Hi, next one for you: a small tabletop four-axis SCARA arm. We'd sell it through our dealers to firms that build little assembly and test machines. They pick up a part, carry it across, turn it and press it home. Think 600 a year. Reach is 250 mm, stroke 150 mm, payload 3 kg with gripper, and it has to push down with 111 N (25 lbf). It should cover everything from 120 to 250 mm out, 105° to either side of straight ahead, turn the tool 300° each way and repeat within ±0.02 mm. I want at least 400°/s at shoulder and elbow, 1.1 m/s up and down and 1,400°/s on the tool.

It works indoors at 0 to 40 °C on our existing controller: 200 V servo outputs, 450 W of motors in all, 5 m cables. Customers' plates have four M8 on 135 × 120 mm, plus two 8 mm dowels 120 mm apart, midway along the 135. Stay within 220 × 160 mm of table (cables not counted), 700 mm high and 20 kg. Tools clamp on a 16 mm h7 end and need 20 mm of it free. Up on the arm, people want a 15-pole D-sub, three 4 mm air lines and a tidy way to lead their own hoses to the tool. It mustn't drop the tool when power fails, and it must still know its position after a month switched off. Dealers do the repairs, with hand tools.

Aim for 4,000 euros to build, without the controller. We have our own assembly, paint and a small machine shop. Outside we can use foundries, forges, moulders, extruders, sheet metal and turning shops, gear cutters, printing bureaus and the usual drive and bearing dealers.

# The design

**What the numbers ask of each axis**

Two 125 mm links give the 250 mm reach. To work at 120 mm the elbow must fold 2 × acos(60/125) = 123°, so I give it ±130°, and the shoulder ±120°.

The 111 N push at full reach tips the shoulder bearing with 111 × 0.25 = 28 N m. For acceleration I estimate 6 kg of outer arm centred 185 mm out, plus the 3 kg payload: 6 × 0.185² + 3 × 0.25² = 0.4 kg m². The controller's 450 W divides into 200 W for the shoulder, 100 W each for elbow and lift, and 50 W for the roll.

**Lift the tool, not the arm**

A column that lifts the whole arm would keep the outer arm slim. But it would have to lift some 6 kg of arm and 3 kg of payload, about 90 N, on every stroke. A shaft that slides through the end of the outer arm moves little more than the payload, so it wins.

**No play at shoulder and elbow**

A planetary gearhead with 3 arcminutes of play moves the tool 0.22 mm at 250 mm, over five times the 0.04 mm that ±0.02 mm allows. Both joints therefore get 50-to-1 strain wave units with built-in crossed roller bearings.

- Shoulder: 0.64 N m × 50 is 32 N m, or about 24 after losses, with a 56 N m peak. That gives 56 / 0.4 = 140 rad/s², and 400°/s in about 50 ms, with the rotor's own inertia not counted.
- Elbow: 0.32 N m × 50 is 16 N m, or about 12 after losses, with a 34 N m peak.
- Both run at 488°/s with the motor at 4,070 rpm, of 6,000 allowed.

The elbow motor could sit lower down and drive through a belt after its reducer. On a 50-tooth 3GT pulley, 34 N m pulls 1,420 N. At 20 N per millimetre that needs a belt 71 mm wide, so the motor stands on the elbow itself.

**One shaft, two turning nuts**

A hollow 16 mm ball screw spline gives lift and roll on one axis. The screw nut lifts, the spline nut turns, and the controller turns both when only roll is wanted.

The lead is 16 mm. With 10 mm, 1.1 m/s would need 7,300 rpm at the motor. With 20 mm, the push would take 0.32 N m before losses, all that the 100 W motor is rated for. At 16 mm the push takes 111 × 16 / 2π × 36/40 = 254 N mm, and full speed is 1,316 mm/s at 5,480 rpm.

The roll uses a 9-to-1 planetary gearhead and a 30-to-50-tooth belt, 15 to 1 in all, for 1.9 N m and 1,600°/s. Its play turns the tool about its own axis and does not shift it sideways, and it costs less than a third strain wave unit. At the 5.7 N m peak the belt pulls 239 N. A 9 mm belt may pull 180 N and a 15 mm one 300 N, so this belt is 15 mm wide. The lift's belt is 9 mm.

**Cables over the arm**

The shoulder reducer needs a 73 mm pocket in a 76 mm wide inner arm, which leaves 1.5 mm of wall beside it, or 3.3 mm at the side ribs. Nothing can pass. Wider arms with hollow reducers would hide the leads but add cost.

So eight cables, three air tubes and two earth wires rise from the deck, 88 mm behind the shoulder, through a 37 mm corrugated conduit to the top of the outer arm. A ball-bearing swivel at each end lets the conduit follow the arm. The lower swivel's housing sits 4 mm above the inner arm's top, because the arm's tail sweeps beneath it.

**Bodies for 600 a year**

The base is a sawn 6063-T6 extrusion, 160 mm long on a 140 mm wide foot. The die gives the long room inside and the accessory T-slots without machining, and costs far less than a die-casting tool. The inner arm is extruded 6061-T6, milled from both sides for the reducers.

The outer arm's plate is sand-cast A356, 15 mm thick, because its egg outline, stop lugs and nose boss would waste much of a billet. The 6061-T6 nut housing is piloted on the spline nut's flange, and that bore and the screw nut's seat are made in one set-up, so that the shaft runs true.

The cover is moulded ABS. The panel above it is 2 mm steel and screws to four steel posts and two inserts in the cover. Swivel parts are turned from free-cutting steel.

**Where motion ends**

At the shoulder, two pins under the arm meet a steel block 9.6° past the range. The stalled drive presses 56 / 0.055 = 1,020 N. A full-speed crash carries at least 14 J (½ × 0.4 × 8.5²), without the rotor. I let the pin bend, at an estimated 7 kN, and be replaced, which keeps the stop small.

The elbow stops on two urethane buffers. The lift stops on collars with buffers, 4 mm past each end. The upper collar bears on a snap ring. The lower one holds by its clamp alone, so that users can set it higher for a long tool, at the cost of stroke. That grip has still to be worked out against the lift's 330 N peak and a full-speed stop.

**Hoses, building and repair**

A nipple on the shaft's top leads hoses down its 11 mm bore. The nipple is bored to 11 mm too, on an M16 × 1.5 thread. Three 4 mm tubes take 4 × 2.155 = 8.6 mm, more than an 8 mm nipple on M12 would pass, and with a 4 mm lead for the tool beside them 4 × 2.414 = 9.7 mm. The collars carry no brackets for cable ties: in the lowest 40 mm of the stroke the upper one would keep the roll between −115° and +85°, and both would have to be turned away near the base, inner arm and conduit.

Shoulder, elbow, roll drive and lift unit are built up in that order. Both belts are tensioned only when both drives are in place, with jack screws on slotted plates. The cover, conduit and base panels follow.

The rear panel draws out 120 mm with its connectors. The encoder cells come out with the front panel. The top panel lifts 60 mm to unplug the arm, and with the user's hoses unplugged the cover lifts clear.

**Against the brief**

- Reach 250 mm and stroke 150 mm: met, with the lower collar at its scribed ring.
- Payload 3 kg: the drives are sized for it; cycle heating is to be tested.
- Push 111 N: met for short presses, at about 90 % of rated torque with losses; long ones belong in the heating test.
- 120 to 250 mm, ±105°: met. The innermost corner needs 44° of shoulder and 123° of elbow. Beyond 70° of shoulder a controller zone cuts the elbow on one side from 130° to 90°, or it would hit the swivel or base. No hard stop backs that zone, so it must be proved on the controller before release.
- Roll 300° each way: met, at ±360°.
- Repeatability and 0 to 40 °C: to be tested.
- Speeds: met at shoulder, elbow and roll, with 488°/s and 1,600°/s. The lift's motor gives 1,316 mm/s, but at 1.1 m/s the screw nut turns at 4,125 rpm, which its maker must confirm.
- 200 V and 450 W: met. The rear panel's glands take the 5 m cables.
- Bolt and dowel pattern: met, with 9 mm holes on 135 × 120 mm and 8 mm dowel holes 120 mm apart at mid-length.
- Table space: met, 192 × 140 mm over glands and screws.
- Height: to be tested. The hose nipple reaches 625 mm at the top of the stroke, but the conduit's arch must be measured with its swivels closest.
- Mass: met, 17.0 kg.
- Tool end: met, 27 mm free below the lower collar.
- D-sub and air: met, with 15 poles and three 4 mm unions on the top panel. Hoses: met for all that fits the shaft's 11 mm bore; thicker ones find no ties on the robot, and whether customers need them is still to be asked.
- No drop: missed. The brake holds the screw nut, but the weight still tries to screw the shaft down with about 90 N mm. That is 6 N mm at the unbraked roll motor, and only friction resists it. Before release the roll motor must therefore get a spring brake too, or the tool can sink onto a hand. Its 24 V supply has to be worked out, and its room under the cover: 26 mm of brake would lift the encoder's top from 404 to 430 mm, where the user cable runs. The model still lacks this brake.
- Position after a month off: met; 2.4 Ah / 0.2 mA is 12,000 h.
- Hand tools: met for covers, cables, motors and belts. Zeroing also needs a pin and a gauge, tensioning a belt needs a meter for its note, and new dowels in the inner arm need a press, so the spare arm comes with its dowels fitted.
- Cost: not costed. Parts prices and assembly hours have to be added up against the 4,000 euros before release. The extrusions, the sand casting, the planetary roll drive and the outside conduit serve it.

design.py (build123d, millimetres) builds the pieces and their assembly, and ends with product, the parts list, where each made piece names the folder of its shop programs. Its other words: bodies: what moves as one, the first standing still; joins: how the copies of a body hold; joints: a tree, each at 0 in the pose drawn; after: joints that move first; holds_by: the pair that keeps a setting, or hand, or load; couples: gears, screws, belts and cables; cables: drawn only; order: each copy with the way it comes from, and how far; show: about six seconds of the product at work; stands: false if it is held, hung or bolted down; mounted: what a wall, door or bench holds; comes_out: pulls right out; slings: cloth or cord fast to two bodies; in_place: wound, tied or threaded where it sits; carries: the load of its use; yearly: how many are made in a year; spec: the ratings, loads, sizes and flows of such a product; drives: what moves each axis; tools: tool points with their payload; unit: two parts of one bought reducer or screw. Part 1 of 4:

FILE: design.py
"""Four-axis tabletop SCARA robot: 250 mm reach, 150 mm stroke, 3 kg payload."""
import functools
import math

from build123d import *


# ---- Axes. The shoulder axis is z, and the glands face +x. Names that end in _Z are heights above the floor.
LINK = 125
SHOULDER, ELBOW = 107, 64
SHOULDER_SWING, ELBOW_SWING, ROLL_SWING = 120, 130, 360
STROKE, RISE, OVERRUN = 150, 97, 4
COLLAR_SET = 56
LEAD, WAVE_RATIO, GEAR_RATIO = 16, 50, 9
ELBOW_STOP = 132  # its buffers meet here; squeezed 6 by an overrun at full speed, they leave the shaft's collar 2 clear of the base's corners

# ---- Threads and screws
PITCH = {3: 0.5, 4: 0.7, 5: 0.8, 6: 1, 8: 1.25}
CLEAR = {3: 3.4, 4: 4.5, 5: 5.5, 6: 6.6}
CAP_HEAD = {3: (5.5, 2.5), 4: (7, 3), 5: (8.5, 4), 6: (10, 5)}  # head, key
SINK_D, SINK_H = 6.72, 1.86  # head of a countersunk M3
NUTS = {3: (5.5, 2.4), 4: (7, 3.2)}  # spanner, height
STUD_RELIEF = {5: 1.6, 8: 2.65}
FINE_PITCH = 1.5
LEAD_IN, FIT = 0.5, 0.04  # chamfer at each seat; play of a pilot, taken off the shaft


def ring(diameter, count, start=0):
    """Places on a bolt circle."""
    return [(diameter / 2 * math.cos(a), diameter / 2 * math.sin(a)) for a in (math.radians(start + 360 * k / count) for k in range(count))]


def pairs(*places):
    """Each place, and its mirror image across the x axis."""
    return [(x, side * y) for x, y in places for side in (1, -1)]


# ---- Zeroing: a 4 mm pin goes through reamed holes with the inner arm at SHOULDER_ZERO, and with the elbow straight.
# A gauge on the tool flat has its pin in ROLL_ZERO and its face on the boss, and so sets roll and lift.
ZERO_D, ZERO_RELIEF, ZERO_DEPTH, SIGHT_HOLE = 4, 4.5, 10, (51.5, 11.5)
SHOULDER_ZERO, ELBOW_ZERO, ROLL_ZERO = 115, (-36, 25), (LINK - 38, 0)
PLATE_PLUG = (14, 18, 5)  # hole, head, shank: a black plug closes ROLL_ZERO from below
PLUG_RIB = 0.1  # a blanking plug's ribs, proud of its hole
HOME_HOLE = tuple(Vector(SIGHT_HOLE).rotate(Axis.Z, SHOULDER_ZERO))[:2]  # in the deck

# ---- Base
BASE_FRONT, BASE_L, DECK_Z = -48, 160, 175
BASE_REAR, BASE_MID = BASE_FRONT + BASE_L, BASE_FRONT + BASE_L / 2
BASE_UPPER, BASE_LOWER, BAND_Z = 50, 51.5, (86, 102)  # half widths above and below the sloping band
FOOT_HALF, FOOT_T = 70, 10
ROOM_HALF, FLOOR_Z, CEILING_Z, ROOM_R = 34, 14, 153, 4
T_SLOTS = [(64, 3.3, 5.8, 2.6), (50, 4.3, 7.3, 3.4)]  # for ISO 4032 M3 and M4 nuts: height, mouth, room and its depth
SLOT_LIP, FLUTES_Z, FLUTE = 1.5, (54.8, 57.3, 59.8), 0.6
FOOT_HOLES, FOOT_HOLE, SPOT_D, SPOT_H = pairs((BASE_MID - 67.5, 60), (BASE_MID + 67.5, 60)), 9, 16, 0.5  # M8 bolts on 135 x 120
DOWEL_HOLES, DOWEL_D = pairs((BASE_MID, 60)), 8
SEAT_D, SEAT_H, WELL_D, WELL_H = 80, 8, 79.5, 27  # the motor goes down through the deck
CONDUIT_X, CONDUIT_THREAD = 88, 36
DECK_HOLES, DECK_HOLE_D, DECK_HOLE_DEPTH = pairs((47, 24)), 8, 10
SIDE_HOLES, SIDE_DEPTH = [(91, 168), (105, 168)], 5  # M4 for accessories: x, z
PANEL_W, PANEL_H, PANEL_T, PANEL_R, PANEL_GAP = 90, 167, 1.5, 4.5, 0.3  # its recess leaves a wall to the T-slots
PANEL_Z = DECK_Z / 2
PANEL_HOLES = [(side * 39, z) for z in (13, 90, 168) for side in (1, -1)]
GLAND_SIZES = {12: (15, 21, 6, 17), 16: (19, 23, 10, 22), 20: (24, 26, 11.4, 26), 25: (33, 30, 13, 32)}  # M x 1.5: spanner, height, bore, locknut
GLANDS = {"air": (16, 0, 110), "motor": (20, -18, 75), "user": (16, 19, 75), "encoder": (25, 12, 38), "brake": (12, -23, 38)}  # thread, y, z
GLAND_THREAD, GLAND_PLAY, LOCKNUT_T = 8, 0.3, 5
BLOCK_X, BLOCK_SIZE, BLOCK_HOLES, BLOCK_SINK, PAD_D, PAD_T = 55, (12, 24, 15), pairs((0, 6)), 4.2, 10, 2
TENON, TENON_SPARE, BLOCK_TAPPED = (10, 22, 4), 0.3, 16  # width, length, depth: under the block, it takes a blow of 11 kN into its pocket in the deck

# ---- The connector tray is fast to the rear panel and draws out with it; the cells come out with the front panel
TRAY_X, TRAY_HALF, TRAY_T = (-8, BASE_REAR - PANEL_T), 30, 1.5
UPRIGHT_X, UPRIGHT_Y, UPRIGHT_H, RELIEF, TRAY_GLANDS = 60, -6, 75, 2, ("user", "encoder")  # these two glands clamp the tray's back
HOLDER_Z, HOLDER_SIZE, HOLDER_WALL, CELL_D, CELL_BAY, CELL_L, CELL_PITCH = 50, (56, 66, 15), 1.5, 14.5, 14.7, 50.5, 15.6
CELL_PLACES, CELL_Z = [(k - 1.5) * CELL_PITCH for k in range(4)], HOLDER_WALL + 0.3 + CELL_D / 2
HOLDER_HOLES, RIBBON_X, RIBBON_W, RIBBON_T = pairs((0, CELL_PITCH)), 9, 8, 0.2
HOLDER_STUDS = [(x, HOLDER_Z + y) for x, y in HOLDER_HOLES]
BOARD_X, BOARD_SIZE, BOARD_LIFT = 24, (60, 56, 1.6), 6.5
BOARD_HOLES, CLINCH_D = pairs((-26, 24), (26, 24)), 4.2
LANES, BOARD_IN, BOARD_OUT, BOARD_CELL = (-16.5, -5.5, 5.5, 16.5), 12, -12, (0, 24.3)  # one lane for each encoder; where its plugs stand
COUPLER_SIZE, COUPLER_AT = (24, 18, 14), (GLANDS["motor"][1], GLANDS["motor"][2] - FLOOR_Z)

# ---- Servo motors, as sold: the face is z = 0 and the shaft points up
SERVO_60 = dict(flange=60, corner=79, plate=6, pilot=50, spigot=3, pcd=70, body=58, shaft=14, reach=30, rotor=30, encoder=24, key=(5, 16, 3), end=6, seal=54)
SERVO_40 = dict(flange=40, corner=54, plate=5, pilot=30, spigot=2.5, pcd=46, body=38, shaft=8, reach=25, rotor=18, encoder=22, key=(2, 10, 1.2), end=4, seal=34)
PULLEY_SHAFT = {**SERVO_40, "key": (3, 16, 1.8)}  # of the lift motor and the gearhead, keyed to JIS B 1301; the key bears 55 MPa at the roll's peak torque
STACK = {200: 76, 100: 60, 50: 48}  # length of the case by its watts
BRAKE_L, SHOULDER_STEP, KEY_START = 26, 1, 5
SOCKET, SOCKET_OFFSET, PLUG_L, PLUG_DIP = (7, 9, 10), 4.5, 8, 6
PLUG_NOSES = {"power": (5, 4.6), "encoder": (4, 5.6), "brake": (3, 6.6)}  # none goes into another kind's socket
GEARHEAD_L, GEARHEAD_BACK = 45, 13
INPUT_HUB, INPUT_SLIT, INPUT_SCREW, KEY_PLUG = (24, 9), 1, (-7.25, 3), (6.5, 8.5, 3)  # its slit hub is clamped on the motor's plain shaft: 1.5 N m on the screw holds 4 N m
INPUT_MOUTH = SERVO_40["spigot"] + SHOULDER_STEP - GEARHEAD_L

# ---- Strain wave units, as sold: the flange seats on z = 0 and the output looks up
WAVE_20 = dict(flange=95, plate=11.5, body=72, high=31.5, output=50, face=34.5, teeth=50.8, width=8, bore=18.5, seal=60, output_seal=20, hub=24, servo=SERVO_60,
               holes=ring(87, 12, 15), bolts=ring(32, 8, 22.5), bolt=6, dowel=21)
WAVE_17 = dict(flange=79, plate=8, body=63, high=33, output=42, face=36, teeth=43.2, width=7, bore=13, seal=50, output_seal=15, hub=16, servo=SERVO_40,
               holes=ring(71, 6), bolts=ring(27, 6, 30), bolt=5, dowel=16)
OUTPUT_DOWEL = (4, 12)  # ISO 2338 m6: one clocks each output to the inner arm, in the unit's own H7 hole
DOWEL_SEAT, DOWEL_PROUD = OUTPUT_DOWEL[0] - 0.02, 4  # it is pressed into the arm, and stands clear of that hole's floor
WAVE_PILOT, WAVE_SPIGOT, WAVE_SINK, OUTPUT_T, CORD, GROOVE_W, GROOVE_H = 56, 2.5, 3.2, 11, 1.5, 2.1, 1.15
FLANGE_T, FLANGE_SPIGOT = 7.5, 6
J1_MOTOR_Z, J1_WAVE_Z = DECK_Z - FLANGE_SPIGOT, DECK_Z + FLANGE_T
J1_MOTOR_HOLES = ring(SERVO_60["pcd"], 4, 45)

# ---- Inner arm: its underside is z = 0
ARM_Z, ARM_W, ARM_H, ARM_OVER, ARM_R = 195, 76, 36, 40, 2.5
RIB, RIB_Z, RIB_SLOPE = 1.8, (7, 26), 2
VOID_W, VOID_Z, VOID_R = 36, (11, 20), 3
POCKET_PLAY, PILOT_H = 1, 1.5  # round the reducers
LID_D, LID_T, LID_HOLES = 58, 2.5, pairs((17, 17), (-17, 17))
J1_SINK_D, J1_SINK_Z, J2_WASHER = 10.5, 27.2, (5.3, 10, 1)  # under the heads of the reducers' output screws
ACCESS_HOLES, ACCESS_D = pairs((35.5, 25)), 7
# The shoulder's stop holds the stalled drive, 1 kN. In a crash at speed the pin bends at 7 kN, before the block or either seat gives, and is renewed.
PIN_HOLES, PIN_D, PIN_L, PIN_HEX, PIN_COLLAR, PIN_STUD = pairs((49, 31)), 8, 18, 11, 3.5, 13
PIN_SPIGOT, PIN_SPIGOT_L, PIN_SEAT_H = 9, 7, 7.5  # a plain spigot in a bored seat takes the bending off the stud's neck
STRIKER_X, STRIKER_H = 29, 31
STOP_R, STOP_M, STOP_DEPTH = 47, 6, 11.5  # between the arms, a screw's head meets two buffers under the plate
BUMPER, BUMPER_R, BUMPER_BED = (12, 10, 8), 2.2, 2  # width, thickness, height: each takes 4.4 J at about 2 kN, bonded in a milled bed
LUG_SIZE, LUG_STOCK = (12, 16, 5.5), 1.5  # a cast lug backs it, and bears 35 MPa
CAP_DEPTH, CAP_CROWN, CAP_WALL, CAP_RIB_L, CAP_SEAT, CAP_SCREW_Y, CAP_SCREW_H = 13, 130, 2.2, 5.5, 7, 23, 16.5

# ---- Outer arm: the elbow axis is x = 0 and the shaft stands at x = LINK
PLATE_Z, PLATE_T, REBATE, WAVE_SEAT = 253, 15, 2, 2
REAR_X, REAR_R, NOSE_R, SKIRT, SKIRT_X = -15, 47.5, 38, 1.5, 81
BOSS_D, BOSS_H, BOSS_BORE, CAST_DRAFT = 51, 20, 36, 1.5
ACCESSORY_X, ACCESSORY_H, ACCESSORY_DEPTH = (44, 72), -9, 12  # M4 on both sides
J2_WAVE_Z = PLATE_Z - PLATE_T + WAVE_SEAT
MOTOR_HOLES = ring(SERVO_40["pcd"], 2, 135)

# Screw spline with its two rotary nuts
SHAFT_D, SHAFT_BORE, SHAFT_L, TIP_Z = 16, 11, 393, 88  # tool end 16 h7
TRACKS, TRACK_R, TRACK_AT, HELIX_R, HELIX_FROM, HELIX_TURNS = (65, 115, 245, 295), 1.1, 8.5, 1.3, 130, 16  # the groove runs 13 past the screw nut with the lower buffer on its stop; an overrun at full speed takes 6
TOOL_FLAT = (4, 10, 0.5)  # from the tip, length, depth
END_RING, END_SLOT, END_LAND, END_RECESS = (15.5, 1.75, 1.2), 1.3, 2, 19.2  # snap ring SW 16 behind the upper collar: groove, width, thickness
NUT_D, NUT_RING, NUT_FLANGE, NUT_FLANGE_T, NUT_FLATS, NUT_CORE, NUT_PILOT = 42, 14, 54, 4, 48, 32.5, 20
NUT_HOLES = ring(48, 6, 30)
SPLINE_NUT, SCREW_NUT = (-19, 27.4, 25), (-15, 23, 25.5)  # ends from the flange's seat, and the pulley's bolt circle
HOUSING_H, HOUSING_R, HOUSING_BACK, HOUSING_TAIL, HOUSING_ROOF, WINDOW = 94, 33, 24, 64, 14, 50
PLUCK_D, PLUCK_X = 22, -16  # a hole in each cheek, at which the lift belt is plucked and inspected
HOUSING_HOLES = pairs((-44, 29), (-12, 29), (21.2, 21.2))
HOUSING_Z = PLATE_Z + HOUSING_H
SLEEVE_H, SLEEVE_FOOT, SLEEVE_D, SLEEVE_BORE, SKIRT_D, SKIRT_H = 55, 2.5, 28, 20, 41, 25  # the upper buffer's stop

# Belt drives, 3GT, which may pull 20 N for each millimetre of width
BELT_PITCH, BELT_BACK, BELT_LAND = 3, 0.8, 0.381
BELT_TOOTH = [(0.35, 1.12), (0.64, 0.92), (0.85, 0.55), (0.98, 0)]
ROLL = dict(nut=50, drive=30, belt=97, width=15, span=85)  # teeth; it pulls 80 N at the rated torque and 240 N at the peak
LIFT = dict(nut=40, drive=36, belt=68, width=9, span=45)  # 17 N and 50 N; the motor gives 90 % of its rated torque, and 5500 rpm at full speed
# Each belt is tensioned by its note, with the jack screw turned finger tight: the roll's to 130 N a span, 350 Hz, and the lift's to 30 N, 400 Hz
ROLL_X, LIFT_X = LINK - ROLL["span"], LINK - LIFT["span"]
GROOVE_R, GROOVE_DEPTH, GROOVE_FLARE, TIP_ROUND, TOOTH_LEAD = 0.9, 1.25, 12, 0.25, 1  # the belt slides on over the teeth's chamfered ends
PULLEY_HUB, PULLEY_HUB_D, PULLEY_FACE, PULLEY_BORE, PULLEY_SPIGOT, PULLEY_SINK, LIFT_HOLES = 34.5, 32, 11, 17, 3, 6.5, ring(SCREW_NUT[2], 4, 45)
CUP_WEB, CUP_DEPTH, ROLL_HOLES = 5, 19.4, ring(SPLINE_NUT[2], 4, 45)  # the wide pulley reaches down over its nut
DRIVE_PLAY, DRIVE_RIM, DRIVE_HUB, DRIVE_HUB_D = 1.6, 1.2, 6, 20
SLIDE_L, SLIDE_W, SLIDE_T, SLOT_Y, SLIDE_PLAY = 40, 68, 4, 29, 2  # each drive slides 1 either way
SLIDE_SLOTS = [*pairs((-13.5, SLOT_Y)), (13.5, -SLOT_Y), (-3.5, SLOT_Y)]  # no socket stands over a screw
TAB_W, TAB_H, JACK_H, JACK_L = 11, 18, 12.5, 10
ROLL_POST, CHEEK_H, WASHER_T = 32, 51, 0.8  # the lift motor stands on the nut housing's cheeks, which lead its heat to the arm plate

# Cover and user panel
RIM_Z, TOP_Z, NOSE_Z, COVER_DRAFT, WALL = PLATE_Z - REBATE + 0.4, 459, 422, 1.2, 2.5
NOSE_STEP, TOP_R, NOSE_EDGE, BROW_R, SHAFT_HOLE = 2.5, 4, 3.5, 12, 40
SLOPE = [(63, TOP_Z), (120, 403), (172, 334)]  # side view of the brow
CREASE = [(80, 292), (50, 347), (0, 400), (-40, 426), (-70, 440)]  # side view of the step in each flank
SCOOP_X, SCOOP_W, SCOOP_R = 89, 54, 20
USER_T, USER_INSET, USER_FRONT, LEDGE_T, LEDGE_W, EAR_R = 2, 10, 56, 2, 2.5, 5.5
POST_PLACES, INSERT_PLACES = pairs((-41, 19), (8, 28)), pairs((51, 27))
POST_HEX, POST_STUD, POST_L = 10, 7, TOP_Z - USER_T - PLATE_Z
POST_NECK, POST_NECK_L, EAR_HOLE = 6.5, LEDGE_T + 0.1, 7  # the neck passes through the cover's ear, so that the panel is screwed down on steel
NOSE_SCREWS = [NUT_HOLES[0], NUT_HOLES[-1]]
NOSE_POST = NOSE_Z - WALL - HOUSING_Z - NUT_FLANGE_T - SLEEVE_FOOT
SWIVEL_X, SWIVEL_HOLES = -12, ring(50, 4, 45)
SPACERS, SPACER_D, SPACER_H = pairs((43, 25.5)), 7.1, 10
AIR = {"red": (24, -2), "black": (33.5, -12), "white": (33.5, 6)}
LAMP_AT, PORT_HOLE, PORT_THREAD = (21, -21), 8.2, 5.5  # lamp and air unions are held by panel nuts
PANEL_NUT_D = 8  # thread, major diameter
PANEL_NUT_PITCH = 0.75  # thread pitch
PANEL_NUT_AF = 10  # width across flats
PANEL_NUT_T = 2  # thickness
SWITCH_AT, SWITCH_CUT, DSUB_AT, DSUB_CUT, DSUB_HOLES = (26, 22), (19.2, 13), (46.5, 0), (11.4, 28.8), pairs((0, 16.65))  # D-sub, shell size A to IEC 60807
DSUB_BACK = (10.7, 27.5, 4)  # its rear shell

# Collars, buffers and the user's hose fittings
COLLAR_D, COLLAR_H, COLLAR_SLIT, CLAMP_X, CLAMP_SEAT, COLLAR_HOLES = 31, 13, 1.5, 11.75, 4, pairs((0, 12))
BUFFER_D, BUFFER_H = 27, 5
UPPER_BUFFER_Z = HOUSING_Z + NUT_FLANGE_T + SLEEVE_H + STROKE - RISE + OVERRUN
LOWER_BUFFER_Z = PLATE_Z + SPLINE_NUT[0] - RISE - OVERRUN - BUFFER_H + COLLAR_SET
SET_MARK = (LOWER_BUFFER_Z - COLLAR_SET - COLLAR_H - TIP_Z, 0.3, 0.1)  # from the tip, width, depth: a scribed ring for the lower collar's underside at the full stroke
COLLAR_TURNS = (16, -92)  # where each collar's slit looks
HOSE_RING_D, HOSE_RING_H, HOSE_THREAD, HOSE_THREAD_L, NIPPLE_D, NIPPLE_H = 35, 13.5, 16, 13, 19, 33  # the thread leaves room for the shaft's full bore

# ---- Swivels: z = 0 is the housing's lip, and the spindle's body lies below it
SWIVEL_D, LIP_D, LIP_T, SWIVEL_GAP, SWIVEL_BORE, SWIVEL_EDGE = 58, 38, 2.5, 1, 25, 1.5
BEARING = (30, 42, 7)  # 6806, two in each swivel
RING_T, RING_W, RING_GROOVE, RING_SLOT = 1.5, 2.3, (29.2, 43.2), 1.6  # snap rings SW 30 and SB 42
RING_H = LIP_T + 2 * BEARING[2]
JOURNAL_H, SHOULDER_D = RING_H + 4.5, 33
LOWER_SWIVEL_Z, LOWER_HOUSING, LOWER_SPINDLE_D, LOWER_STUD = 235, 37, 47, 20
UPPER_HOUSING, UPPER_SPINDLE, UPPER_SPINDLE_D = 44, 47, 49
UPPER_SWIVEL_Z = TOP_Z + UPPER_HOUSING
STRAIGHT_M, ELBOW_M, NIP_L, NIP_DEPTH, THREAD_RELIEF = 50, 40, 10, 11, 4  # the fittings' fine threads
HOUSING_FLATS, SPINDLE_FLATS = (56, 10), (44, 8, 17)  # across, length; across, from the deck, length

# ---- Conduit: u runs from the upper swivel toward the lower one
HOSE_D, HOSE_ROOT, HOSE_WALL, HOSE_PITCH, HOSE_DIP = 37, 33.6, 0.6, 4.7, 26
CUFF_D, CUFF_L, FITTING_L = 49, 36, 48
ELBOW_D, ELBOW_R, ELBOW_LIP, ELBOW_RISE, ELBOW_REACH = 40, 38, 1.5, 29, 94
ELBOW_FLATS, ELBOW_DIMPLE = (37, 5, 15), (14, 8, 0.6)  # spanner flats: across, from the lip, height; an oval in each side of the socket
CLIP_AT, CLIP_W, CLIP_BITE = 15.5, 8, 0.6
ELBOW_Z, FITTING_Z = UPPER_SWIVEL_Z + UPPER_SPINDLE, LOWER_SWIVEL_Z + LOWER_HOUSING
ARCH_R, FOOT_R = 118, 100  # the conduit's wide arch, and its bend into the straight fitting, drawn as wide as it must be to flex

# ---- Harness and earthing
MOTOR_CABLE, MOTOR_LEAD, SIGNAL_LEAD, USER_LEAD, AIR_TUBE, CELL_LEAD, PAIR_LEAD, EARTH_LEAD = 11, 5, 4.5, 6, 4, 3.5, 2.4, 2
HARNESS_CABLES = {"J4 power": MOTOR_LEAD, "J2 power": MOTOR_LEAD, "J2 encoder": SIGNAL_LEAD, "brake supply": SIGNAL_LEAD, "user": USER_LEAD, "J3 encoder": SIGNAL_LEAD, "J4 encoder": SIGNAL_LEAD, "J3 power": MOTOR_LEAD}
HARNESS = {**{name: (place, d) for (name, d), place in zip(HARNESS_CABLES.items(), ring(16.6, 8))},  # place in the bush, size: eight cables round three tubes and two earths
           **{f"{colour} air": (place, AIR_TUBE) for colour, place in zip(("red", "white", "black"), ring(4.8, 3))},
           **{f"{name} earth": (place, EARTH_LEAD) for name, place in zip(("plate", "panel"), pairs((2.2, 3.8)))}}
GLAND_SEALS = {"air": (AIR_TUBE, ring(5.4, 3, 90)), "motor": (MOTOR_CABLE, [(0, 0)]), "user": (USER_LEAD, [(0, 0)]), "encoder": (SIGNAL_LEAD, ring(7.4, 4, 135)), "brake": (SIGNAL_LEAD, [(0, 0)])}
BUSH_FLANGE, BUSH_T, BUSH_L, BUSH_BARB, BUSH_SLIT = 30, 2, 8, 0.5, 0.2
# The harness ends in two sockets on a plate that hangs under the user panel. Lifted 60 and tipped toward the conduit, the panel brings both plugs out of the cover's window.
JUNCTION_DROP, JUNCTION_T, JUNCTION_X, JUNCTION_HALF, JUNCTION_EAR, JUNCTION_CORNER = 40, 1.5, (-35, -10.5), 15.5, 4, 2.5
JUNCTIONS = {"power": (-28, (9, 26)), "encoder": (-16.5, (7, 24))}  # x, size: neither plug goes into the other's socket
JUNCTION_ABOVE, JUNCTION_BELOW, JUNCTION_PLUG_L = 8, 8, 11
POLES = {"J3 power": ("power", 0, -9.5), "J4 power": ("power", 0, -3.5), "J2 power": ("power", 0, 2.5), "plate earth": ("power", -2, 9), "brake": ("power", 2, 9),
         "J3 encoder": ("encoder", 0, -7.5), "J4 encoder": ("encoder", 0, 0), "J2 encoder": ("encoder", 0, 7.5)}
# The arm's own leads are tied to three of the posts, over heat-shrink sleeves; only the loops from the two front ties to the plugs hang free.
SHRINK_Z, SHRINK_L, SHRINK_T, STRAP_W, STRAP_T = 340, 100, 0.6, 3.6, 1
ARM_LEADS = {**{name: HARNESS[name][1] for name in POLES if name in HARNESS}, "brake": PAIR_LEAD}
STRAPS = {"Riser": (POST_PLACES[0], 378, {"J2 encoder": 25, "J2 power": 62, "plate earth": 95}),  # post, height, the angle at which each lead lies round the post
          "Left loop": (POST_PLACES[2], 400, {"J2 power": 172, "J2 encoder": 208, "plate earth": 236, "brake": 258}),
          "Right loop": (POST_PLACES[3], 400, {"J4 power": 160, "J3 power": 125, "J3 encoder": 91, "J4 encoder": 58})}
LINER_T, LINER_FLANGE = 0.5, 30
BASE_EARTH, PLATE_EARTH, PANEL_EARTH, REAR_EARTH = (-20, -14), (-50, -8), (13, -4), (2, 59)  # M4, on bare metal
RING_TERMINAL_HOLE = 4.3  # hole in the ring
RING_TERMINAL_B = 8  # ring's outer diameter
RING_TERMINAL_T = 0.75  # ring thickness
RING_TERMINAL_F = 7  # from the stud's axis to the sleeve
RING_TERMINAL_H = 10  # sleeve length
RING_TERMINAL_BARREL = 3.3  # barrel's outer diameter; its bore is BARREL - 2 T
RING_TERMINAL_BARRELL = 4.8  # barrel length
RING_TERMINAL_SLEEVE = 4.3  # sleeve diameter before crimping
EARTH_WASHER_T, EARTH_MOUTH = 1, (RING_TERMINAL_F + RING_TERMINAL_H, 0, RING_TERMINAL_BARREL / 2)

# ---- Frames
FLIP = Rot(180, 0, 0)
INNER = Rot(0, 0, SHOULDER)
OUTER = INNER * Pos(LINK, 0, 0) * Rot(0, 0, ELBOW)
QUILL = OUTER * Pos(LINK, 0, 0)
SWIVEL_AT = (OUTER * Pos(SWIVEL_X, 0, 0)).position
SPAN = math.hypot(CONDUIT_X - SWIVEL_AT.X, SWIVEL_AT.Y)
HEADING = math.degrees(math.atan2(-SWIVEL_AT.Y, CONDUIT_X - SWIVEL_AT.X))
ARCH = Pos(SWIVEL_AT) * Rot(0, 0, HEADING)
UP = (Align.CENTER, Align.CENTER, Align.MIN)
DOWN = (Align.CENTER, Align.CENTER, Align.MAX)


# ---- Features that many pieces share
def section(*points):
    """A half section (radius, height), to be revolved about z."""
    with BuildSketch(Plane.XZ) as half:
        Polygon(*points, align=None)
    return half.sketch


def outline(points):
    with BuildSketch() as flat:
        Polygon(*points, align=None)
    return flat.sketch


def at(places, z):
    return [(x, y, z) for x, y in places]


def point_of(d):
    """Height of a 140 degree drill's point."""
    return d / 2 * math.tan(math.radians(20))


@functools.cache
def blind(d, depth, thread=0):
    """A drilled hole down from z = 0; with thread, it is tapped to depth and drilled two pitches deeper."""
    core, deep = (d - PITCH[d], depth + 2 * PITCH[d]) if thread else (d, depth)
    steps = [(d / 2, -depth), (core / 2, -depth)] if thread else []
    with BuildPart() as hole:
        revolve(section((0, 1), (d / 2, 1), *steps, (core / 2, -deep), (0, -deep - point_of(core))), Axis.Z)
    return hole.part


def tapped(d, depth):
    add(blind(d, depth, True), mode=Mode.SUBTRACT)


def drilled(d, depth):
    Cylinder(d / 2, depth, align=DOWN, mode=Mode.SUBTRACT)


def seat(d, depth):
    """A bored seat with its lead-in."""
    drilled(d, depth)
    Cone(d / 2, d / 2 + LEAD_IN, LEAD_IN, align=DOWN, mode=Mode.SUBTRACT)


def countersunk(depth):
    drilled(CLEAR[3], depth)
    Cone(CLEAR[3] / 2, SINK_D / 2, (SINK_D - CLEAR[3]) / 2, align=DOWN, mode=Mode.SUBTRACT)


def hexagon(across, z=0, turn=30):
    with BuildSketch(Plane.XY.offset(z)) as flat:
        RegularPolygon(across / 2, 6, major_radius=False, rotation=turn)
    return flat.sketch


def under(places, z):
    """Places on a face that looks down."""
    return [Pos(x, y, z) * FLIP for x, y in places]


def facing(origin, way):
    """A place on an upright face; its y axis points up."""
    return Plane(origin, x_dir=Vector(0, 0, 1).cross(Vector(way)), z_dir=way).location


def angle_section(start, corner, height, t):
    """Side view of a sheet that runs along x and is bent up at an inside radius of one thickness."""
    with BuildSketch(Plane.XZ) as side:
        Polygon((start, 0), (corner, 0), (corner, height), (corner - t, height), (corner - t, t), (start, t), align=None)
        fillet(vertices().sort_by_distance((corner - t, t, 0))[0], t)
        fillet(vertices().sort_by_distance((corner, 0, 0))[0], 2 * t)
    return side.sketch


def stud(d, length):
    """Half section of a stud that hangs from z = 0, with its chamfer and thread relief."""
    p, relief = PITCH[d], STUD_RELIEF[d]
    neck = d / 2 - 0.8 * p
    return [(0, -length), (d / 2 - 0.7 * p, -length), (d / 2, -length + 0.7 * p), (d / 2, -relief), (neck, -relief), (neck, 0)]


# ---- Standard parts
@functools.cache
def make_cap_screw(d, length):
    head, key = CAP_HEAD[d]
    with BuildPart() as screw:
        revolve(section((0, -length), (0.38 * d, -length), (d / 2, 0.12 * d - length), (d / 2, 0), (head / 2, 0), (head / 2, 0.9 * d), (head / 2 - 0.1 * d, d), (0, d)), Axis.Z)
        extrude(hexagon(key, d), amount=-0.55 * d, mode=Mode.SUBTRACT)
    return screw.part


@functools.cache
def make_button_screw(length):
    with BuildPart() as screw:
        with BuildSketch(Plane.XZ):
            with BuildLine():
                Polyline((1.2, 1.65), (0, 1.65), (0, -length), (1.15, -length), (1.5, 0.35 - length), (1.5, 0), (2.85, 0), (2.85, 0.3))
                RadiusArc((2.85, 0.3), (1.2, 1.65), -3)
            make_face()
        revolve(axis=Axis.Z)
        extrude(hexagon(2, 1.65), amount=-1.1, mode=Mode.SUBTRACT)
    return screw.part


@functools.cache
def make_countersunk_screw(length):
    with BuildPart() as screw:
        revolve(section((0, -length), (1.2, -length), (1.5, 0.3 - length), (1.5, -SINK_H), (SINK_D / 2, 0), (0, 0)), Axis.Z)
        extrude(hexagon(2), amount=-1.3, mode=Mode.SUBTRACT)
    return screw.part


def make_set_screw():
    with BuildPart() as screw:
        revolve(section((0, -4), (1.25, -4), (2, -3.25), (2, 0), (0, 0)), Axis.Z)
        extrude(hexagon(2), amount=-1.5, mode=Mode.SUBTRACT)
    return screw.part


@functools.cache
def make_sleeve(bore, outside, height):
    """Washers, clinch standoffs, pads and buffers."""
    with BuildPart() as sleeve:
        Cylinder(outside / 2, height, align=UP)
        if bore:
            Cylinder(bore / 2, height, align=UP, mode=Mode.SUBTRACT)
    return sleeve.part


@functools.cache
def make_nut(d, thin=0):
    across, height = NUTS[d]
    with BuildPart() as nut:
        extrude(hexagon(across, turn=0), amount=thin or height)
        Cylinder(d / 2, height, align=UP, mode=Mode.SUBTRACT)
    return nut.part


@functools.cache
def make_dowel(d, length):
    with BuildPart() as dowel:
        Cylinder(d / 2, length, align=UP)
        chamfer(dowel.edges().filter_by(GeomType.CIRCLE), d / 10)
    return dowel.part


def make_blanking_plug(hole, head, length):
    """Its two ribs stand proud of the hole and are squeezed in it; the first one's slope leads it in."""
    r, pitch = hole / 2, length / 3
    ribs = [corner for z in (-pitch, -2 * pitch) for corner in ((r - 2 * PLUG_RIB, z), (r + PLUG_RIB, z), (r + PLUG_RIB, z - pitch / 2))]
    with BuildPart() as plug:
        revolve(section((0, 1), (head / 2 - 0.6, 1), (head / 2, 0.4), (head / 2, 0), (r - 2 * PLUG_RIB, 0), *ribs, (r - 0.4, -length), (r - 1, -length), (r - 1, 0), (0, 0)), Axis.Z)
    return plug.part


def make_panel_nut_nut():
    r, c = PANEL_NUT_D / 2, 0.2 * PANEL_NUT_PITCH  # thread drawn at its major diameter, with a small lead-in
    rise = 0.052 * PANEL_NUT_AF  # the corners are turned off at 30 degrees on the outer face
    with BuildPart() as nut:
        with BuildSketch(Plane.XZ):
            with BuildLine():
                Polyline((r + c, 0), (0.58 * PANEL_NUT_AF, 0), (0.58 * PANEL_NUT_AF, PANEL_NUT_T - rise), (0.49 * PANEL_NUT_AF, PANEL_NUT_T), (r + c, PANEL_NUT_T), (r, PANEL_NUT_T - c), (r, c), close=True)
            make_face()
        revolve(axis=Axis.Z)
        with BuildSketch():
            RegularPolygon(PANEL_NUT_AF / 2, 6, major_radius=False)
        extrude(amount=PANEL_NUT_T, mode=Mode.INTERSECT)
    return nut.part


def make_ring_terminal_terminal():
    with BuildPart() as terminal:
        with BuildSketch():
            Circle(RING_TERMINAL_B / 2)
            with Locations((RING_TERMINAL_F / 2 - 0.1, 0)):
                Rectangle(RING_TERMINAL_F - 0.2, 0.85 * RING_TERMINAL_BARREL)  # the neck, which runs into the barrel
            Circle(RING_TERMINAL_HOLE / 2, mode=Mode.SUBTRACT)
        extrude(amount=RING_TERMINAL_T)
        with BuildSketch(Plane.YZ.offset(RING_TERMINAL_F - 0.8)):
            with Locations((0, RING_TERMINAL_BARREL / 2)):
                Circle(RING_TERMINAL_BARREL / 2)
                Circle(RING_TERMINAL_BARREL / 2 - RING_TERMINAL_T, mode=Mode.SUBTRACT)
        extrude(amount=RING_TERMINAL_BARRELL)
    return terminal.part


def make_ring_terminal_sleeve():
    with BuildPart() as sleeve:
        with BuildSketch(Plane.YZ.offset(RING_TERMINAL_F)):
            with Locations((0, RING_TERMINAL_BARREL / 2)):
                Circle(RING_TERMINAL_SLEEVE / 2)
                Circle(RING_TERMINAL_BARREL / 2 + 0.03, mode=Mode.SUBTRACT)
        extrude(amount=RING_TERMINAL_H)
        fillet(sleeve.edges().filter_by(GeomType.CIRCLE).group_by(Axis.X)[-1].sort_by(SortBy.RADIUS)[-1], 0.2)
    return sleeve.part


def make_insert():
    with BuildPart() as insert:
        Cylinder(2, 4, align=DOWN)
        drilled(3, 4)
    return insert.part


def make_o_ring(bore):
    with BuildPart() as seal:
        Torus((bore + CORD) / 2, CORD / 2)
    return seal.part


def make_standoff(d, across, length, male):
    with BuildPart() as post:
        extrude(hexagon(across), amount=length)
        Cylinder(d / 2, male, align=DOWN)
        with Locations((0, 0, length)):
            drilled(d, min(10, length - 1))
    return post.part


def make_gland(name):
    """As tightened, its seal closed on what it holds."""
    d, (lead, places) = GLANDS[name][0], GLAND_SEALS[name]
    across, height, bore, _ = GLAND_SIZES[d]
    with BuildPart() as gland:
        with BuildSketch(Plane.XZ):
            with BuildLine():
                Polyline((bore / 2 + 1.5, height), (bore / 2, height), (bore / 2, -GLAND_THREAD), (d / 2, -GLAND_THREAD), (d / 2, 0), (0.56 * across, 0), (0.56 * across, 1.5),
                         (0.42 * across, 1.5), (0.42 * across, 8), (0.49 * across, 8), (0.49 * across, 0.72 * height))
                RadiusArc((0.49 * across, 0.72 * height), (bore / 2 + 1.5, height), -0.42 * across)
            make_face()
        revolve(axis=Axis.Z)
        extrude(hexagon(across, 1.5), amount=4)  # the body's spanner flats
        extrude(hexagon(across, 9.5), amount=0.28 * height)  # those of the dome nut
        Cylinder(bore / 2, height, align=UP, mode=Mode.SUBTRACT)
        with Locations((0, 0, height - 1)):
            Cylinder(bore / 2 + 0.5, 8, align=DOWN)
            with Locations(*places):
                drilled(lead, 8)
    return gland.part


def make_locknut(d):
    with BuildPart() as nut:
        extrude(hexagon(GLAND_SIZES[d][3]), amount=LOCKNUT_T)
        Cylinder(d / 2, LOCKNUT_T, align=UP, mode=Mode.SUBTRACT)
    return nut.part


# ---- Servo motors and gearhead
def servo_body(servo, z):
    """The square body, its corners taken off for the screws."""
    with BuildSketch(Plane.XY.offset(z)) as body:
        Rectangle(servo["body"], servo["body"])
        Rectangle(servo["pcd"] - 8, servo["pcd"] - 8, rotation=45, mode=Mode.INTERSECT)
    return body.sketch


def servo_flange(servo):
    with BuildPart() as flange:
        with BuildSketch():
            Rectangle(servo["flange"], servo["flange"])
            Circle(servo["corner"] / 2, mode=Mode.INTERSECT)
            with Locations(*ring(servo["pcd"], 4, 45)):
                Circle(CLEAR[4] / 2, mode=Mode.SUBTRACT)
        extrude(amount=-servo["plate"])
        Cylinder((servo["pilot"] - FIT) / 2, servo["spigot"], align=UP)
        chamfer(flange.faces().sort_by(Axis.Z)[-1].edges(), LEAD_IN)
    return flange.part


def socket_at(servo, side, z, turn=0):
    """The mouth of a socket on a motor's flank; it looks toward the motor's tail."""
    return Rot(0, 0, turn) * Pos(side * SOCKET_OFFSET, (servo["body"] + SOCKET[1]) / 2, z) * FLIP


def socket(place, kind):
    with Locations(place):
        Box(*SOCKET, align=DOWN)
        add(make_plug(kind), mode=Mode.SUBTRACT)


@functools.cache
def make_plug(kind):
    half = PLUG_NOSES[kind][0] / 2
    with BuildPart() as plug:
        Box(SOCKET[0], SOCKET[1] - 1, PLUG_L, align=UP)
        chamfer(plug.faces().sort_by(Axis.Z)[-1].edges(), 0.8)
        with BuildSketch():  # the keyed nose
            Rectangle(*PLUG_NOSES[kind])
            chamfer(vertices().group_by(Axis.Y)[-1], 1.2)
        extrude(amount=-PLUG_DIP)
        with BuildSketch(Plane.XZ):  # latches
            Polygon((half + 0.4, -2), (-half - 0.4, -2), (-half, -4), (half, -4), align=None)
        extrude(amount=1, both=True)
    return plug.part


def make_servo_case(servo, watts):
    """Flange, wound stator and end bell."""
    length = STACK[watts]
    with BuildPart() as case:
        add(servo_flange(servo))
        extrude(servo_body(servo, 0), amount=-length)
        Cylinder(servo["shaft"] / 2 + 1.55, 2 * length, mode=Mode.SUBTRACT)
        with Locations((0, 0, -10)):
            drilled(servo["rotor"] + 1, length - 20)
        socket(socket_at(servo, -1, SOCKET[2] - length), "power")
    return case.part


def make_servo_rotor(servo, watts, keyed, brake=0, tapped_end=False):
    """Shaft, magnet drum, brake disc and code disc."""
    length, r, drum = STACK[watts], servo["shaft"] / 2, servo["rotor"] / 2
    step, tail = servo["spigot"] + SHOULDER_STEP, -length - brake
    disc = [(r + 1.5, -length - 4), (14, -length - 4), (14, -length - 6), (r + 1.5, -length - 6)] if brake else []
    with BuildPart() as rotor:
        revolve(section((0, servo["reach"]), (r - LEAD_IN, servo["reach"]), (r, servo["reach"] - LEAD_IN), (r, step), (r + 1.5, step), (r + 1.5, -10.1), (drum, -10.1), (drum, 10.1 - length),
                        (r + 1.5, 10.1 - length), *disc, (r + 1.5, tail - 6), (12, tail - 6), (12, tail - 7), (0, tail - 7)), Axis.Z)
        if keyed:
            add(make_key(servo), mode=Mode.SUBTRACT)
        if tapped_end:
            with Locations((0, 0, servo["reach"])):
                drilled(servo["end"], 2.2 * servo["end"])
    return rotor.part


def make_key(servo):
    width, length, sunk = servo["key"]
    with BuildPart() as key:
        with BuildSketch(Plane.YZ.offset(servo["shaft"] / 2 - sunk)):
            with Locations((0, KEY_START + length / 2)):
                SlotOverall(length, width, rotation=90)
        extrude(amount=width)
    return key.part


def make_encoder(servo):
    """The absolute encoder on a motor's tail, which is z = 0."""
    with BuildPart() as encoder:
        extrude(servo_body(servo, 0), amount=-servo["encoder"])
        chamfer(encoder.faces().sort_by(Axis.Z)[0].edges(), 2)
        drilled(28, 12)
        socket(socket_at(servo, 1, -SOCKET[2]), "encoder")
    return encoder.part


def make_brake():
    """Coil, springs and armature between the lift motor's case and its encoder."""
    with BuildPart() as brake:
        extrude(servo_body(SERVO_40, 0), amount=-BRAKE_L)
        drilled(SERVO_40["shaft"] + 4, BRAKE_L)
        with Locations((0, 0, -3.8)):
            drilled(30, 2.4)
        socket(socket_at(SERVO_40, -1, -SOCKET[2], 180), "brake")
    return brake.part


INPUT_CLAMP, KEY_HOLE = [facing((INPUT_SCREW[0], y, INPUT_MOUTH + INPUT_HUB[1] / 2), (0, 1, 0)) for y in (INPUT_SCREW[1], SERVO_40["flange"] / 2)]


def make_gearhead_housing():
    r = SERVO_40["body"] / 2
    with BuildPart() as housing:
        add(servo_flange(SERVO_40))
        Cylinder(r, GEARHEAD_L, align=DOWN)
        with BuildSketch(Plane.XY.offset(-GEARHEAD_L)):  # two ears for the motor leave the way free to the flange's screws
            Rectangle(SERVO_40["flange"], SERVO_40["flange"])
            Rectangle(SERVO_40["corner"], 2 * r, rotation=135, mode=Mode.INTERSECT)
            with Locations(*MOTOR_HOLES):
                Circle(2, mode=Mode.SUBTRACT)
        extrude(amount=GEARHEAD_BACK)
        revolve(section((0, 3), (5.55, 3), (5.55, -6), (15, -6), (15, -GEARHEAD_L), (0, -GEARHEAD_L)), Axis.Z, mode=Mode.SUBTRACT)
        with Locations(KEY_HOLE):  # the key reaches the input's clamp screw here
            drilled(KEY_PLUG[0], SERVO_40["flange"] / 2)
    return housing.part


def make_gearhead_output():
    r, reach, step = SERVO_40["shaft"] / 2, SERVO_40["reach"], SERVO_40["spigot"] + SHOULDER_STEP
    with BuildPart() as carrier:
        revolve(section((0, reach), (r - LEAD_IN, reach), (r, reach - LEAD_IN), (r, step), (5.5, step), (5.5, -6.1), (14.9, -6.1), (14.9, -18), (2.6, -18), (2.6, -10), (0, -10)), Axis.Z)
        add(make_key(PULLEY_SHAFT), mode=Mode.SUBTRACT)
    return carrier.part


def make_gearhead_input():
    """Sun pinion with a slit clamping hub."""
    (hub, length), neck = INPUT_HUB, INPUT_MOUTH + INPUT_HUB[1]
    with BuildPart() as sun:
        revolve(section((0, -10.1), (2.5, -10.1), (2.5, -18.1), (9, -18.1), (9, neck), (hub / 2, neck), (hub / 2, INPUT_MOUTH), (0, INPUT_MOUTH)), Axis.Z)
        with Locations(Pos(0, 0, INPUT_MOUTH) * FLIP):
            seat(SERVO_40["shaft"], SERVO_40["reach"] - SERVO_40["spigot"])
        with Locations((0, 0, INPUT_MOUTH)):
            Box(hub, INPUT_SLIT, length, align=(Align.MAX, Align.CENTER, Align.MIN), mode=Mode.SUBTRACT)
        with Locations((0, 0, neck)):  # a cut across frees the two jaws
            Box(hub, hub, INPUT_SLIT, align=(Align.MAX, Align.CENTER, Align.MIN), mode=Mode.SUBTRACT)
        with Locations(INPUT_CLAMP):
            Cylinder(3, hub, align=UP, mode=Mode.SUBTRACT)
            drilled(CLEAR[3], INPUT_SCREW[1])
            drilled(3, hub)
    return sun.part


# ---- Strain wave units
def seal_groove(bore, z):
    return section((bore / 2, z - GROOVE_H), (bore / 2 + GROOVE_W, z - GROOVE_H), (bore / 2 + GROOVE_W, z + GROOVE_H), (bore / 2, z + GROOVE_H))


def make_wave_housing(unit, tapped_flange):
    """Circular spline and the crossed roller bearing's outer ring."""
    teeth, race, high, body, rim = unit["teeth"] / 2 + 0.05, unit["output"] / 2 + 0.05, unit["high"], unit["body"] / 2, (unit["flange"] - FIT) / 2
    pilot = (WAVE_PILOT - FIT) / 2
    foot = [(teeth, 0)] if tapped_flange else [(teeth, -WAVE_SPIGOT), (pilot - LEAD_IN, -WAVE_SPIGOT), (pilot, LEAD_IN - WAVE_SPIGOT), (pilot, 0)]
    with BuildPart() as housing:
        revolve(section(*foot, (rim - 0.3, 0), (rim, 0.3), (rim, unit["plate"] - 0.3), (rim - 0.3, unit["plate"]), (body, unit["plate"]), (body, high - 1), (body - 1, high), (race, high), (race, high - 1),
                        (race + 3, high - 4), (race, high - 7), (race, high - 8), (teeth + 1.5, high - 9), (teeth + 1.5, unit["width"]), (teeth, unit["width"])), Axis.Z)
        if tapped_flange:  # each O-ring lies in a groove that looks up
            revolve(seal_groove(unit["seal"], 0), Axis.Z, mode=Mode.SUBTRACT)
        with Locations(*at(unit["holes"], unit["plate"])):
            drilled(4 if tapped_flange else CLEAR[3], unit["plate"])
            if not tapped_flange:
                drilled(6, WAVE_SINK)
    return housing.part


def make_wave_output(unit, grooved):
    """Output flange: the crossed roller bearing's inner ring with its rollers."""
    r, high, face, bore = (unit["output"] - FIT) / 2, unit["high"], unit["face"], unit["bore"] / 2
    with BuildPart() as output:
        revolve(section((bore, face - OUTPUT_T), (r, face - OUTPUT_T), (r, high - 7), (r + 3, high - 4), (r, high - 1), (r, face - LEAD_IN), (r - LEAD_IN, face), (bore, face)), Axis.Z)
        if grooved:
            revolve(seal_groove(unit["output_seal"], face), Axis.Z, mode=Mode.SUBTRACT)
        with Locations((unit["dowel"], 0, face)):
            drilled(OUTPUT_DOWEL[0], OUTPUT_DOWEL[1] / 2)
        with Locations(*at(unit["bolts"], face)):
            drilled(unit["bolt"], 9)
    return output.part


def make_flexspline(unit):
    r, top, bore = unit["teeth"] / 2, unit["face"] - OUTPUT_T, unit["bore"] / 2
    with BuildPart() as cup:
        revolve(section((r - 0.6, 0.5), (r, 0.5), (r, top - 3), (r - 1, top - 2), (bore + 7, top - 2), (bore + 7, top), (bore, top), (bore, top - 2.6), (r - 1.3, top - 2.6), (r - 0.6, top - 3.3)), Axis.Z)
    return cup.part

def hub_ends(unit, motor_gap):
    """The wave generator's hub reaches from the shaft's shoulder to just past its end."""
    servo = unit["servo"]
    return servo["spigot"] + SHOULDER_STEP - motor_gap, servo["reach"] + 0.3 - motor_gap


def make_wave_generator(unit, motor_gap):
    servo, r, hub, width = unit["servo"], unit["teeth"] / 2 - 0.65, unit["hub"] / 2, unit["width"]
    (low, high), bore, (key, _, sunk) = hub_ends(unit, motor_gap), servo["shaft"] / 2, servo["key"]
    with BuildPart() as cam:
        revolve(section((bore + 0.3, low), (hub, low), (hub, 3), (r - 6, 3), (r - 6, 1), (r, 1), (r, width), (r - 6, width), (r - 6, width - 2), (hub, width - 2), (hub, high), (bore, high), (bore, low + 0.3)), Axis.Z)
        Box(bore - sunk + key + 0.2, key, 4 * high, align=(Align.MIN, Align.CENTER, Align.CENTER), mode=Mode.SUBTRACT)
    return cam.part


# ---- Base
def base_section():
    """The extruded section, y across and z up."""
    side = [(FOOT_HALF, 0), (FOOT_HALF, FOOT_T), (BASE_LOWER, FOOT_T), (BASE_LOWER, BAND_Z[0]), (BASE_UPPER, BAND_Z[1]), (BASE_UPPER, DECK_Z)]
    with BuildSketch() as profile:
        Polygon(*side, *[(-y, z) for y, z in side[::-1]], align=None)
        fillet(vertices().group_by(Axis.Y)[-1], 2)
        with Locations((0, (FLOOR_Z + CEILING_Z) / 2)):
            RectangleRounded(2 * ROOM_HALF, CEILING_Z - FLOOR_Z, ROOM_R, mode=Mode.SUBTRACT)
        for way in (1, -1):
            for z, mouth, room, depth in T_SLOTS:
                with Locations((way * BASE_LOWER, z)):
                    Rectangle(2 * SLOT_LIP, mouth, mode=Mode.SUBTRACT)
                with Locations((way * (BASE_LOWER - SLOT_LIP - depth / 2), z)):
                    Rectangle(depth, room, mode=Mode.SUBTRACT)
            with Locations(*[(way * BASE_LOWER, z) for z in FLUTES_Z]):
                RegularPolygon(FLUTE, 4, mode=Mode.SUBTRACT)
    return profile.sketch


def tenon_plan(play):
    with BuildSketch() as plan:
        SlotOverall(TENON[1] - play, TENON[0] - play, rotation=90)
    return plan.sketch


def make_base():
    with BuildPart() as base:
        extrude(Plane.YZ.offset(BASE_FRONT) * base_section(), amount=BASE_L, dir=(1, 0, 0))
        for x, way in ((BASE_FRONT, -1), (BASE_REAR, 1)):  # each panel lies flush in its end
            with BuildSketch(Plane(facing((x, 0, PANEL_Z), (way, 0, 0)))):
                RectangleRounded(PANEL_W + 2 * PANEL_GAP, PANEL_H + 2 * PANEL_GAP, PANEL_R + PANEL_GAP)
            extrude(amount=-PANEL_T, mode=Mode.SUBTRACT)
            with Locations(*[facing((x - way * PANEL_T, y, z), (way, 0, 0)) for y, z in PANEL_HOLES]):
                tapped(3, 7.5)
        extrude(Pos(BLOCK_X, 0, DECK_Z) * tenon_plan(0), amount=-TENON[2] - TENON_SPARE, mode=Mode.SUBTRACT)
        with Locations((0, 0, DECK_Z)):
            seat(SEAT_D, SEAT_H)
            drilled(WELL_D, WELL_H)
            with Locations(*WAVE_20["holes"]):
                tapped(3, 10.5)
            with Locations(*[(BLOCK_X + x, y) for x, y in BLOCK_HOLES]):
                tapped(4, BLOCK_TAPPED)
            with Locations(HOME_HOLE):
                add(blind(ZERO_D, ZERO_DEPTH), mode=Mode.SUBTRACT)
            with Locations(*DECK_HOLES):
                add(blind(DECK_HOLE_D, DECK_HOLE_DEPTH), mode=Mode.SUBTRACT)
            with Locations((CONDUIT_X, 0)):
                drilled(CONDUIT_THREAD, DECK_Z - CEILING_Z)
        with Locations(*[facing((x, -BASE_UPPER, z), (0, -1, 0)) for x, z in SIDE_HOLES]):
            tapped(4, SIDE_DEPTH)
        with Locations(*at(FOOT_HOLES, FOOT_T)):
            drilled(FOOT_HOLE, FOOT_T)
            drilled(SPOT_D, SPOT_H)
        with Locations(*at(DOWEL_HOLES, FOOT_T)):
            drilled(DOWEL_D, FOOT_T)
        with Locations((*BASE_EARTH, FLOOR_Z)):
            drilled(4, FLOOR_Z)
    return base.part


def panel_blank(glands=()):
    """A panel as the laser leaves it; y is the height above the floor."""
    with BuildSketch() as blank:
        with Locations((0, PANEL_Z)):
            RectangleRounded(PANEL_W, PANEL_H, PANEL_R)
        with Locations(*PANEL_HOLES):
            Circle(CLEAR[3] / 2, mode=Mode.SUBTRACT)
        for d, y, z in glands:
            with Locations((y, z)):
                Circle((d + GLAND_PLAY) / 2, mode=Mode.SUBTRACT)
    return blank.sketch


def make_front_panel():
    """Its inner face is z = 0; left bare, it earths the panel on the base's bare recess."""
    with BuildPart() as panel:
        extrude(panel_blank(), amount=PANEL_T, dir=(0, 0, 1))
        with Locations(*at(HOLDER_STUDS, PANEL_T)):  # flush studs
            drilled(3, PANEL_T)
    return panel.part


def make_rear_panel():
    with BuildPart() as panel:
        extrude(panel_blank(GLANDS.values()), amount=PANEL_T, dir=(0, 0, 1))
        with Locations((*REAR_EARTH, PANEL_T)):  # flush earth stud
            drilled(4, PANEL_T)
    return panel.part


TRAY_BACK_HOLES = [(GLANDS[name][0] + GLAND_PLAY, *GLANDS[name][1:]) for name in TRAY_GLANDS] + [(CLEAR[4], *REAR_EARTH)]  # size, y, z


def make_connector_tray():
    with BuildPart() as tray:
        extrude(Pos(0, TRAY_HALF, 0) * angle_section(TRAY_X[0], TRAY_X[1], UPRIGHT_H, TRAY_T), amount=TRAY_HALF - UPRIGHT_Y - RELIEF, dir=(0, -1, 0))
        extrude(Pos(0, UPRIGHT_Y, 0) * angle_section(TRAY_X[0], UPRIGHT_X, UPRIGHT_H, TRAY_T), amount=TRAY_HALF + UPRIGHT_Y, dir=(0, -1, 0))
        with Locations((TRAY_X[0], UPRIGHT_Y, 0)):  # the floor is whole as far as the slit between its two uprights
            Box(UPRIGHT_X - 3 * TRAY_T - TRAY_X[0], RELIEF, TRAY_T, align=Align.MIN)
        with Locations((UPRIGHT_X, *COUPLER_AT)):
            Box(4 * TRAY_T, COUPLER_SIZE[1] + 0.2, COUPLER_SIZE[2] + 0.2, mode=Mode.SUBTRACT)
        for d, y, z in TRAY_BACK_HOLES:
            with Locations(facing((TRAY_X[1], y, z - FLOOR_Z), (1, 0, 0))):
                drilled(d, TRAY_T)
        with Locations(*[(BOARD_X + x, y, TRAY_T) for x, y in BOARD_HOLES]):
            drilled(CLINCH_D, TRAY_T)
    return tray.part


def make_backup_board():
    with BuildPart() as board:
        with BuildSketch():
            Rectangle(*BOARD_SIZE[:2])
            with Locations(*BOARD_HOLES):
                Circle(1.6, mode=Mode.SUBTRACT)
        extrude(amount=BOARD_SIZE[2])
    return board.part


def make_battery_holder():
    with BuildPart() as holder:
        Box(*HOLDER_SIZE, align=UP)
        with Locations((0, 0, HOLDER_WALL)):
            Box(CELL_L, HOLDER_SIZE[1] - 2 * HOLDER_WALL, HOLDER_SIZE[2], align=UP, mode=Mode.SUBTRACT)
        with Locations((CELL_L / 3, 0), (-CELL_L / 3, 0)):  # two ribs clip round the cells
            Box(4, HOLDER_SIZE[1], CELL_Z + 2.7, align=UP)
        with Locations(*[(0, y, CELL_Z) for y in CELL_PLACES]):
            Cylinder(CELL_BAY / 2, CELL_L, rotation=(0, 90, 0), mode=Mode.SUBTRACT)
        with Locations(*at(HOLDER_HOLES, HOLDER_WALL)):
            drilled(CLEAR[3], HOLDER_WALL)
    return holder.part


def make_pull_ribbon():
    """It lies under the cells and hangs over the holder's wall; a pull lifts them out."""
    outer, inner, top, t = HOLDER_SIZE[1] / 2, HOLDER_SIZE[1] / 2 - HOLDER_WALL, HOLDER_SIZE[2], RIBBON_T
    with BuildPart() as ribbon:
        with BuildSketch(Plane.YZ.offset(RIBBON_X)):
            Polygon((-inner, HOLDER_WALL), (inner, HOLDER_WALL), (inner, top), (outer, top), (outer, HOLDER_WALL), (outer + t, HOLDER_WALL), (outer + t, top + t), (inner - t, top + t),
                    (inner - t, HOLDER_WALL + t), (-inner, HOLDER_WALL + t), align=None)
        extrude(amount=RIBBON_W / 2, both=True)
    return ribbon.part


def make_cell():
    with BuildPart() as cell:
        Cylinder(CELL_D / 2, CELL_L - 1.2, align=UP)
        Cylinder(2.55, CELL_L, align=UP)
    return cell.part


def make_motor_coupler():
    """A mated panel connector; the tray's upright lies between its collar and its latches."""
    length, width, height = COUPLER_SIZE
    with BuildPart() as coupler:
        Box(length, width, height)
        with Locations((1, 0, 0)):
            Box(2, width + 3, height + 3)
        with BuildSketch(Plane.XZ):
            Polygon((-TRAY_T, height / 2 + 0.6), (-TRAY_T - 5, height / 2), (-TRAY_T - 5, -height / 2), (-TRAY_T, -height / 2 - 0.6), align=None)
        extrude(amount=3, both=True)
    return coupler.part


FLANGE_OUTSIDE = [((SEAT_D - FIT) / 2 - LEAD_IN, -FLANGE_SPIGOT), ((SEAT_D - FIT) / 2, LEAD_IN - FLANGE_SPIGOT), ((SEAT_D - FIT) / 2, 0), (WAVE_20["flange"] / 2, 0), (WAVE_20["flange"] / 2, FLANGE_T)]
FLANGE_INSIDE = [(WAVE_PILOT / 2 + LEAD_IN, FLANGE_T), (WAVE_PILOT / 2, FLANGE_T - LEAD_IN), (WAVE_PILOT / 2, FLANGE_T - WAVE_SPIGOT - 0.5), (SERVO_60["pilot"] / 2, FLANGE_T - WAVE_SPIGOT - 0.5),
                 (SERVO_60["pilot"] / 2, LEAD_IN - FLANGE_SPIGOT), (SERVO_60["pilot"] / 2 + LEAD_IN, -FLANGE_SPIGOT)]


def make_motor_flange():
    with BuildPart() as flange:
        revolve(section(*FLANGE_OUTSIDE, *FLANGE_INSIDE), Axis.Z)
        revolve(seal_groove(SERVO_60["seal"], -FLANGE_SPIGOT), Axis.Z, mode=Mode.SUBTRACT)
        revolve(seal_groove(WAVE_20["seal"], FLANGE_T), Axis.Z, mode=Mode.SUBTRACT)
        with Locations(*at(WAVE_20["holes"], FLANGE_T)):
            drilled(CLEAR[3], FLANGE_T)
        with Locations(*under(J1_MOTOR_HOLES, -FLANGE_SPIGOT)):
            tapped(4, 8)
    return flange.part


def make_stop_block():
    with BuildPart() as block:
        Box(*BLOCK_SIZE, align=UP)
        chamfer(block.faces().sort_by(Axis.Z)[-1].edges(), LEAD_IN)
        extrude(tenon_plan(FIT), amount=-TENON[2])
        chamfer(block.faces().sort_by(Axis.Z)[0].edges(), LEAD_IN)
        with Locations(*at(BLOCK_HOLES, BLOCK_SIZE[2])):
            drilled(CLEAR[4], BLOCK_SIZE[2] + TENON[2])
            drilled(8, BLOCK_SINK)
    return block.part


# ---- Inner arm
def arm_section(hollow=True):
    """The extruded section, y across and z up."""
    half = ARM_W / 2
    rib = [(half, RIB_Z[0]), (half + RIB, RIB_Z[0] + RIB_SLOPE), (half + RIB, RIB_Z[1] - RIB_SLOPE), (half, RIB_Z[1])]
    with BuildSketch() as profile:
        with Locations((0, ARM_H / 2)):
            RectangleRounded(ARM_W, ARM_H, ARM_R)
        Polygon(*rib, *[(-y, z) for y, z in rib[::-1]], align=None)
        if hollow:
            with Locations((0, sum(VOID_Z) / 2)):
                RectangleRounded(VOID_W, VOID_Z[1] - VOID_Z[0], VOID_R, mode=Mode.SUBTRACT)
    return profile.sketch


J1_FACE, J2_FACE = J1_WAVE_Z + WAVE_20["face"] - ARM_Z, J2_WAVE_Z - WAVE_17["face"] - ARM_Z  # the reducers' output faces in the arm
J2_BOLTS = [(LINK + x, y) for x, y in WAVE_17["bolts"]]
OUTPUT_DOWELS = [(WAVE_20["dowel"], 0, J1_FACE), (LINK + WAVE_17["dowel"], 0, J2_FACE)]
ELBOW_HOLE, STOP_SCREW = (LINK + ELBOW_ZERO[0], ELBOW_ZERO[1]), (LINK - STOP_R, 0, ARM_H)
ARM_ENDS = [facing((-ARM_OVER, 0, 0), (-1, 0, 0)), facing((LINK + ARM_OVER, 0, 0), (1, 0, 0))]
PIN_TAPPED = PIN_SPIGOT_L + PIN_STUD + 2
CAP_HOLES = [(side * CAP_SCREW_Y, CAP_SCREW_H) for side in (1, -1)]
STRIKERS = [facing((STRIKER_X, side * ARM_W / 2, STRIKER_H), (0, side, 0)) for side in (1, -1)]
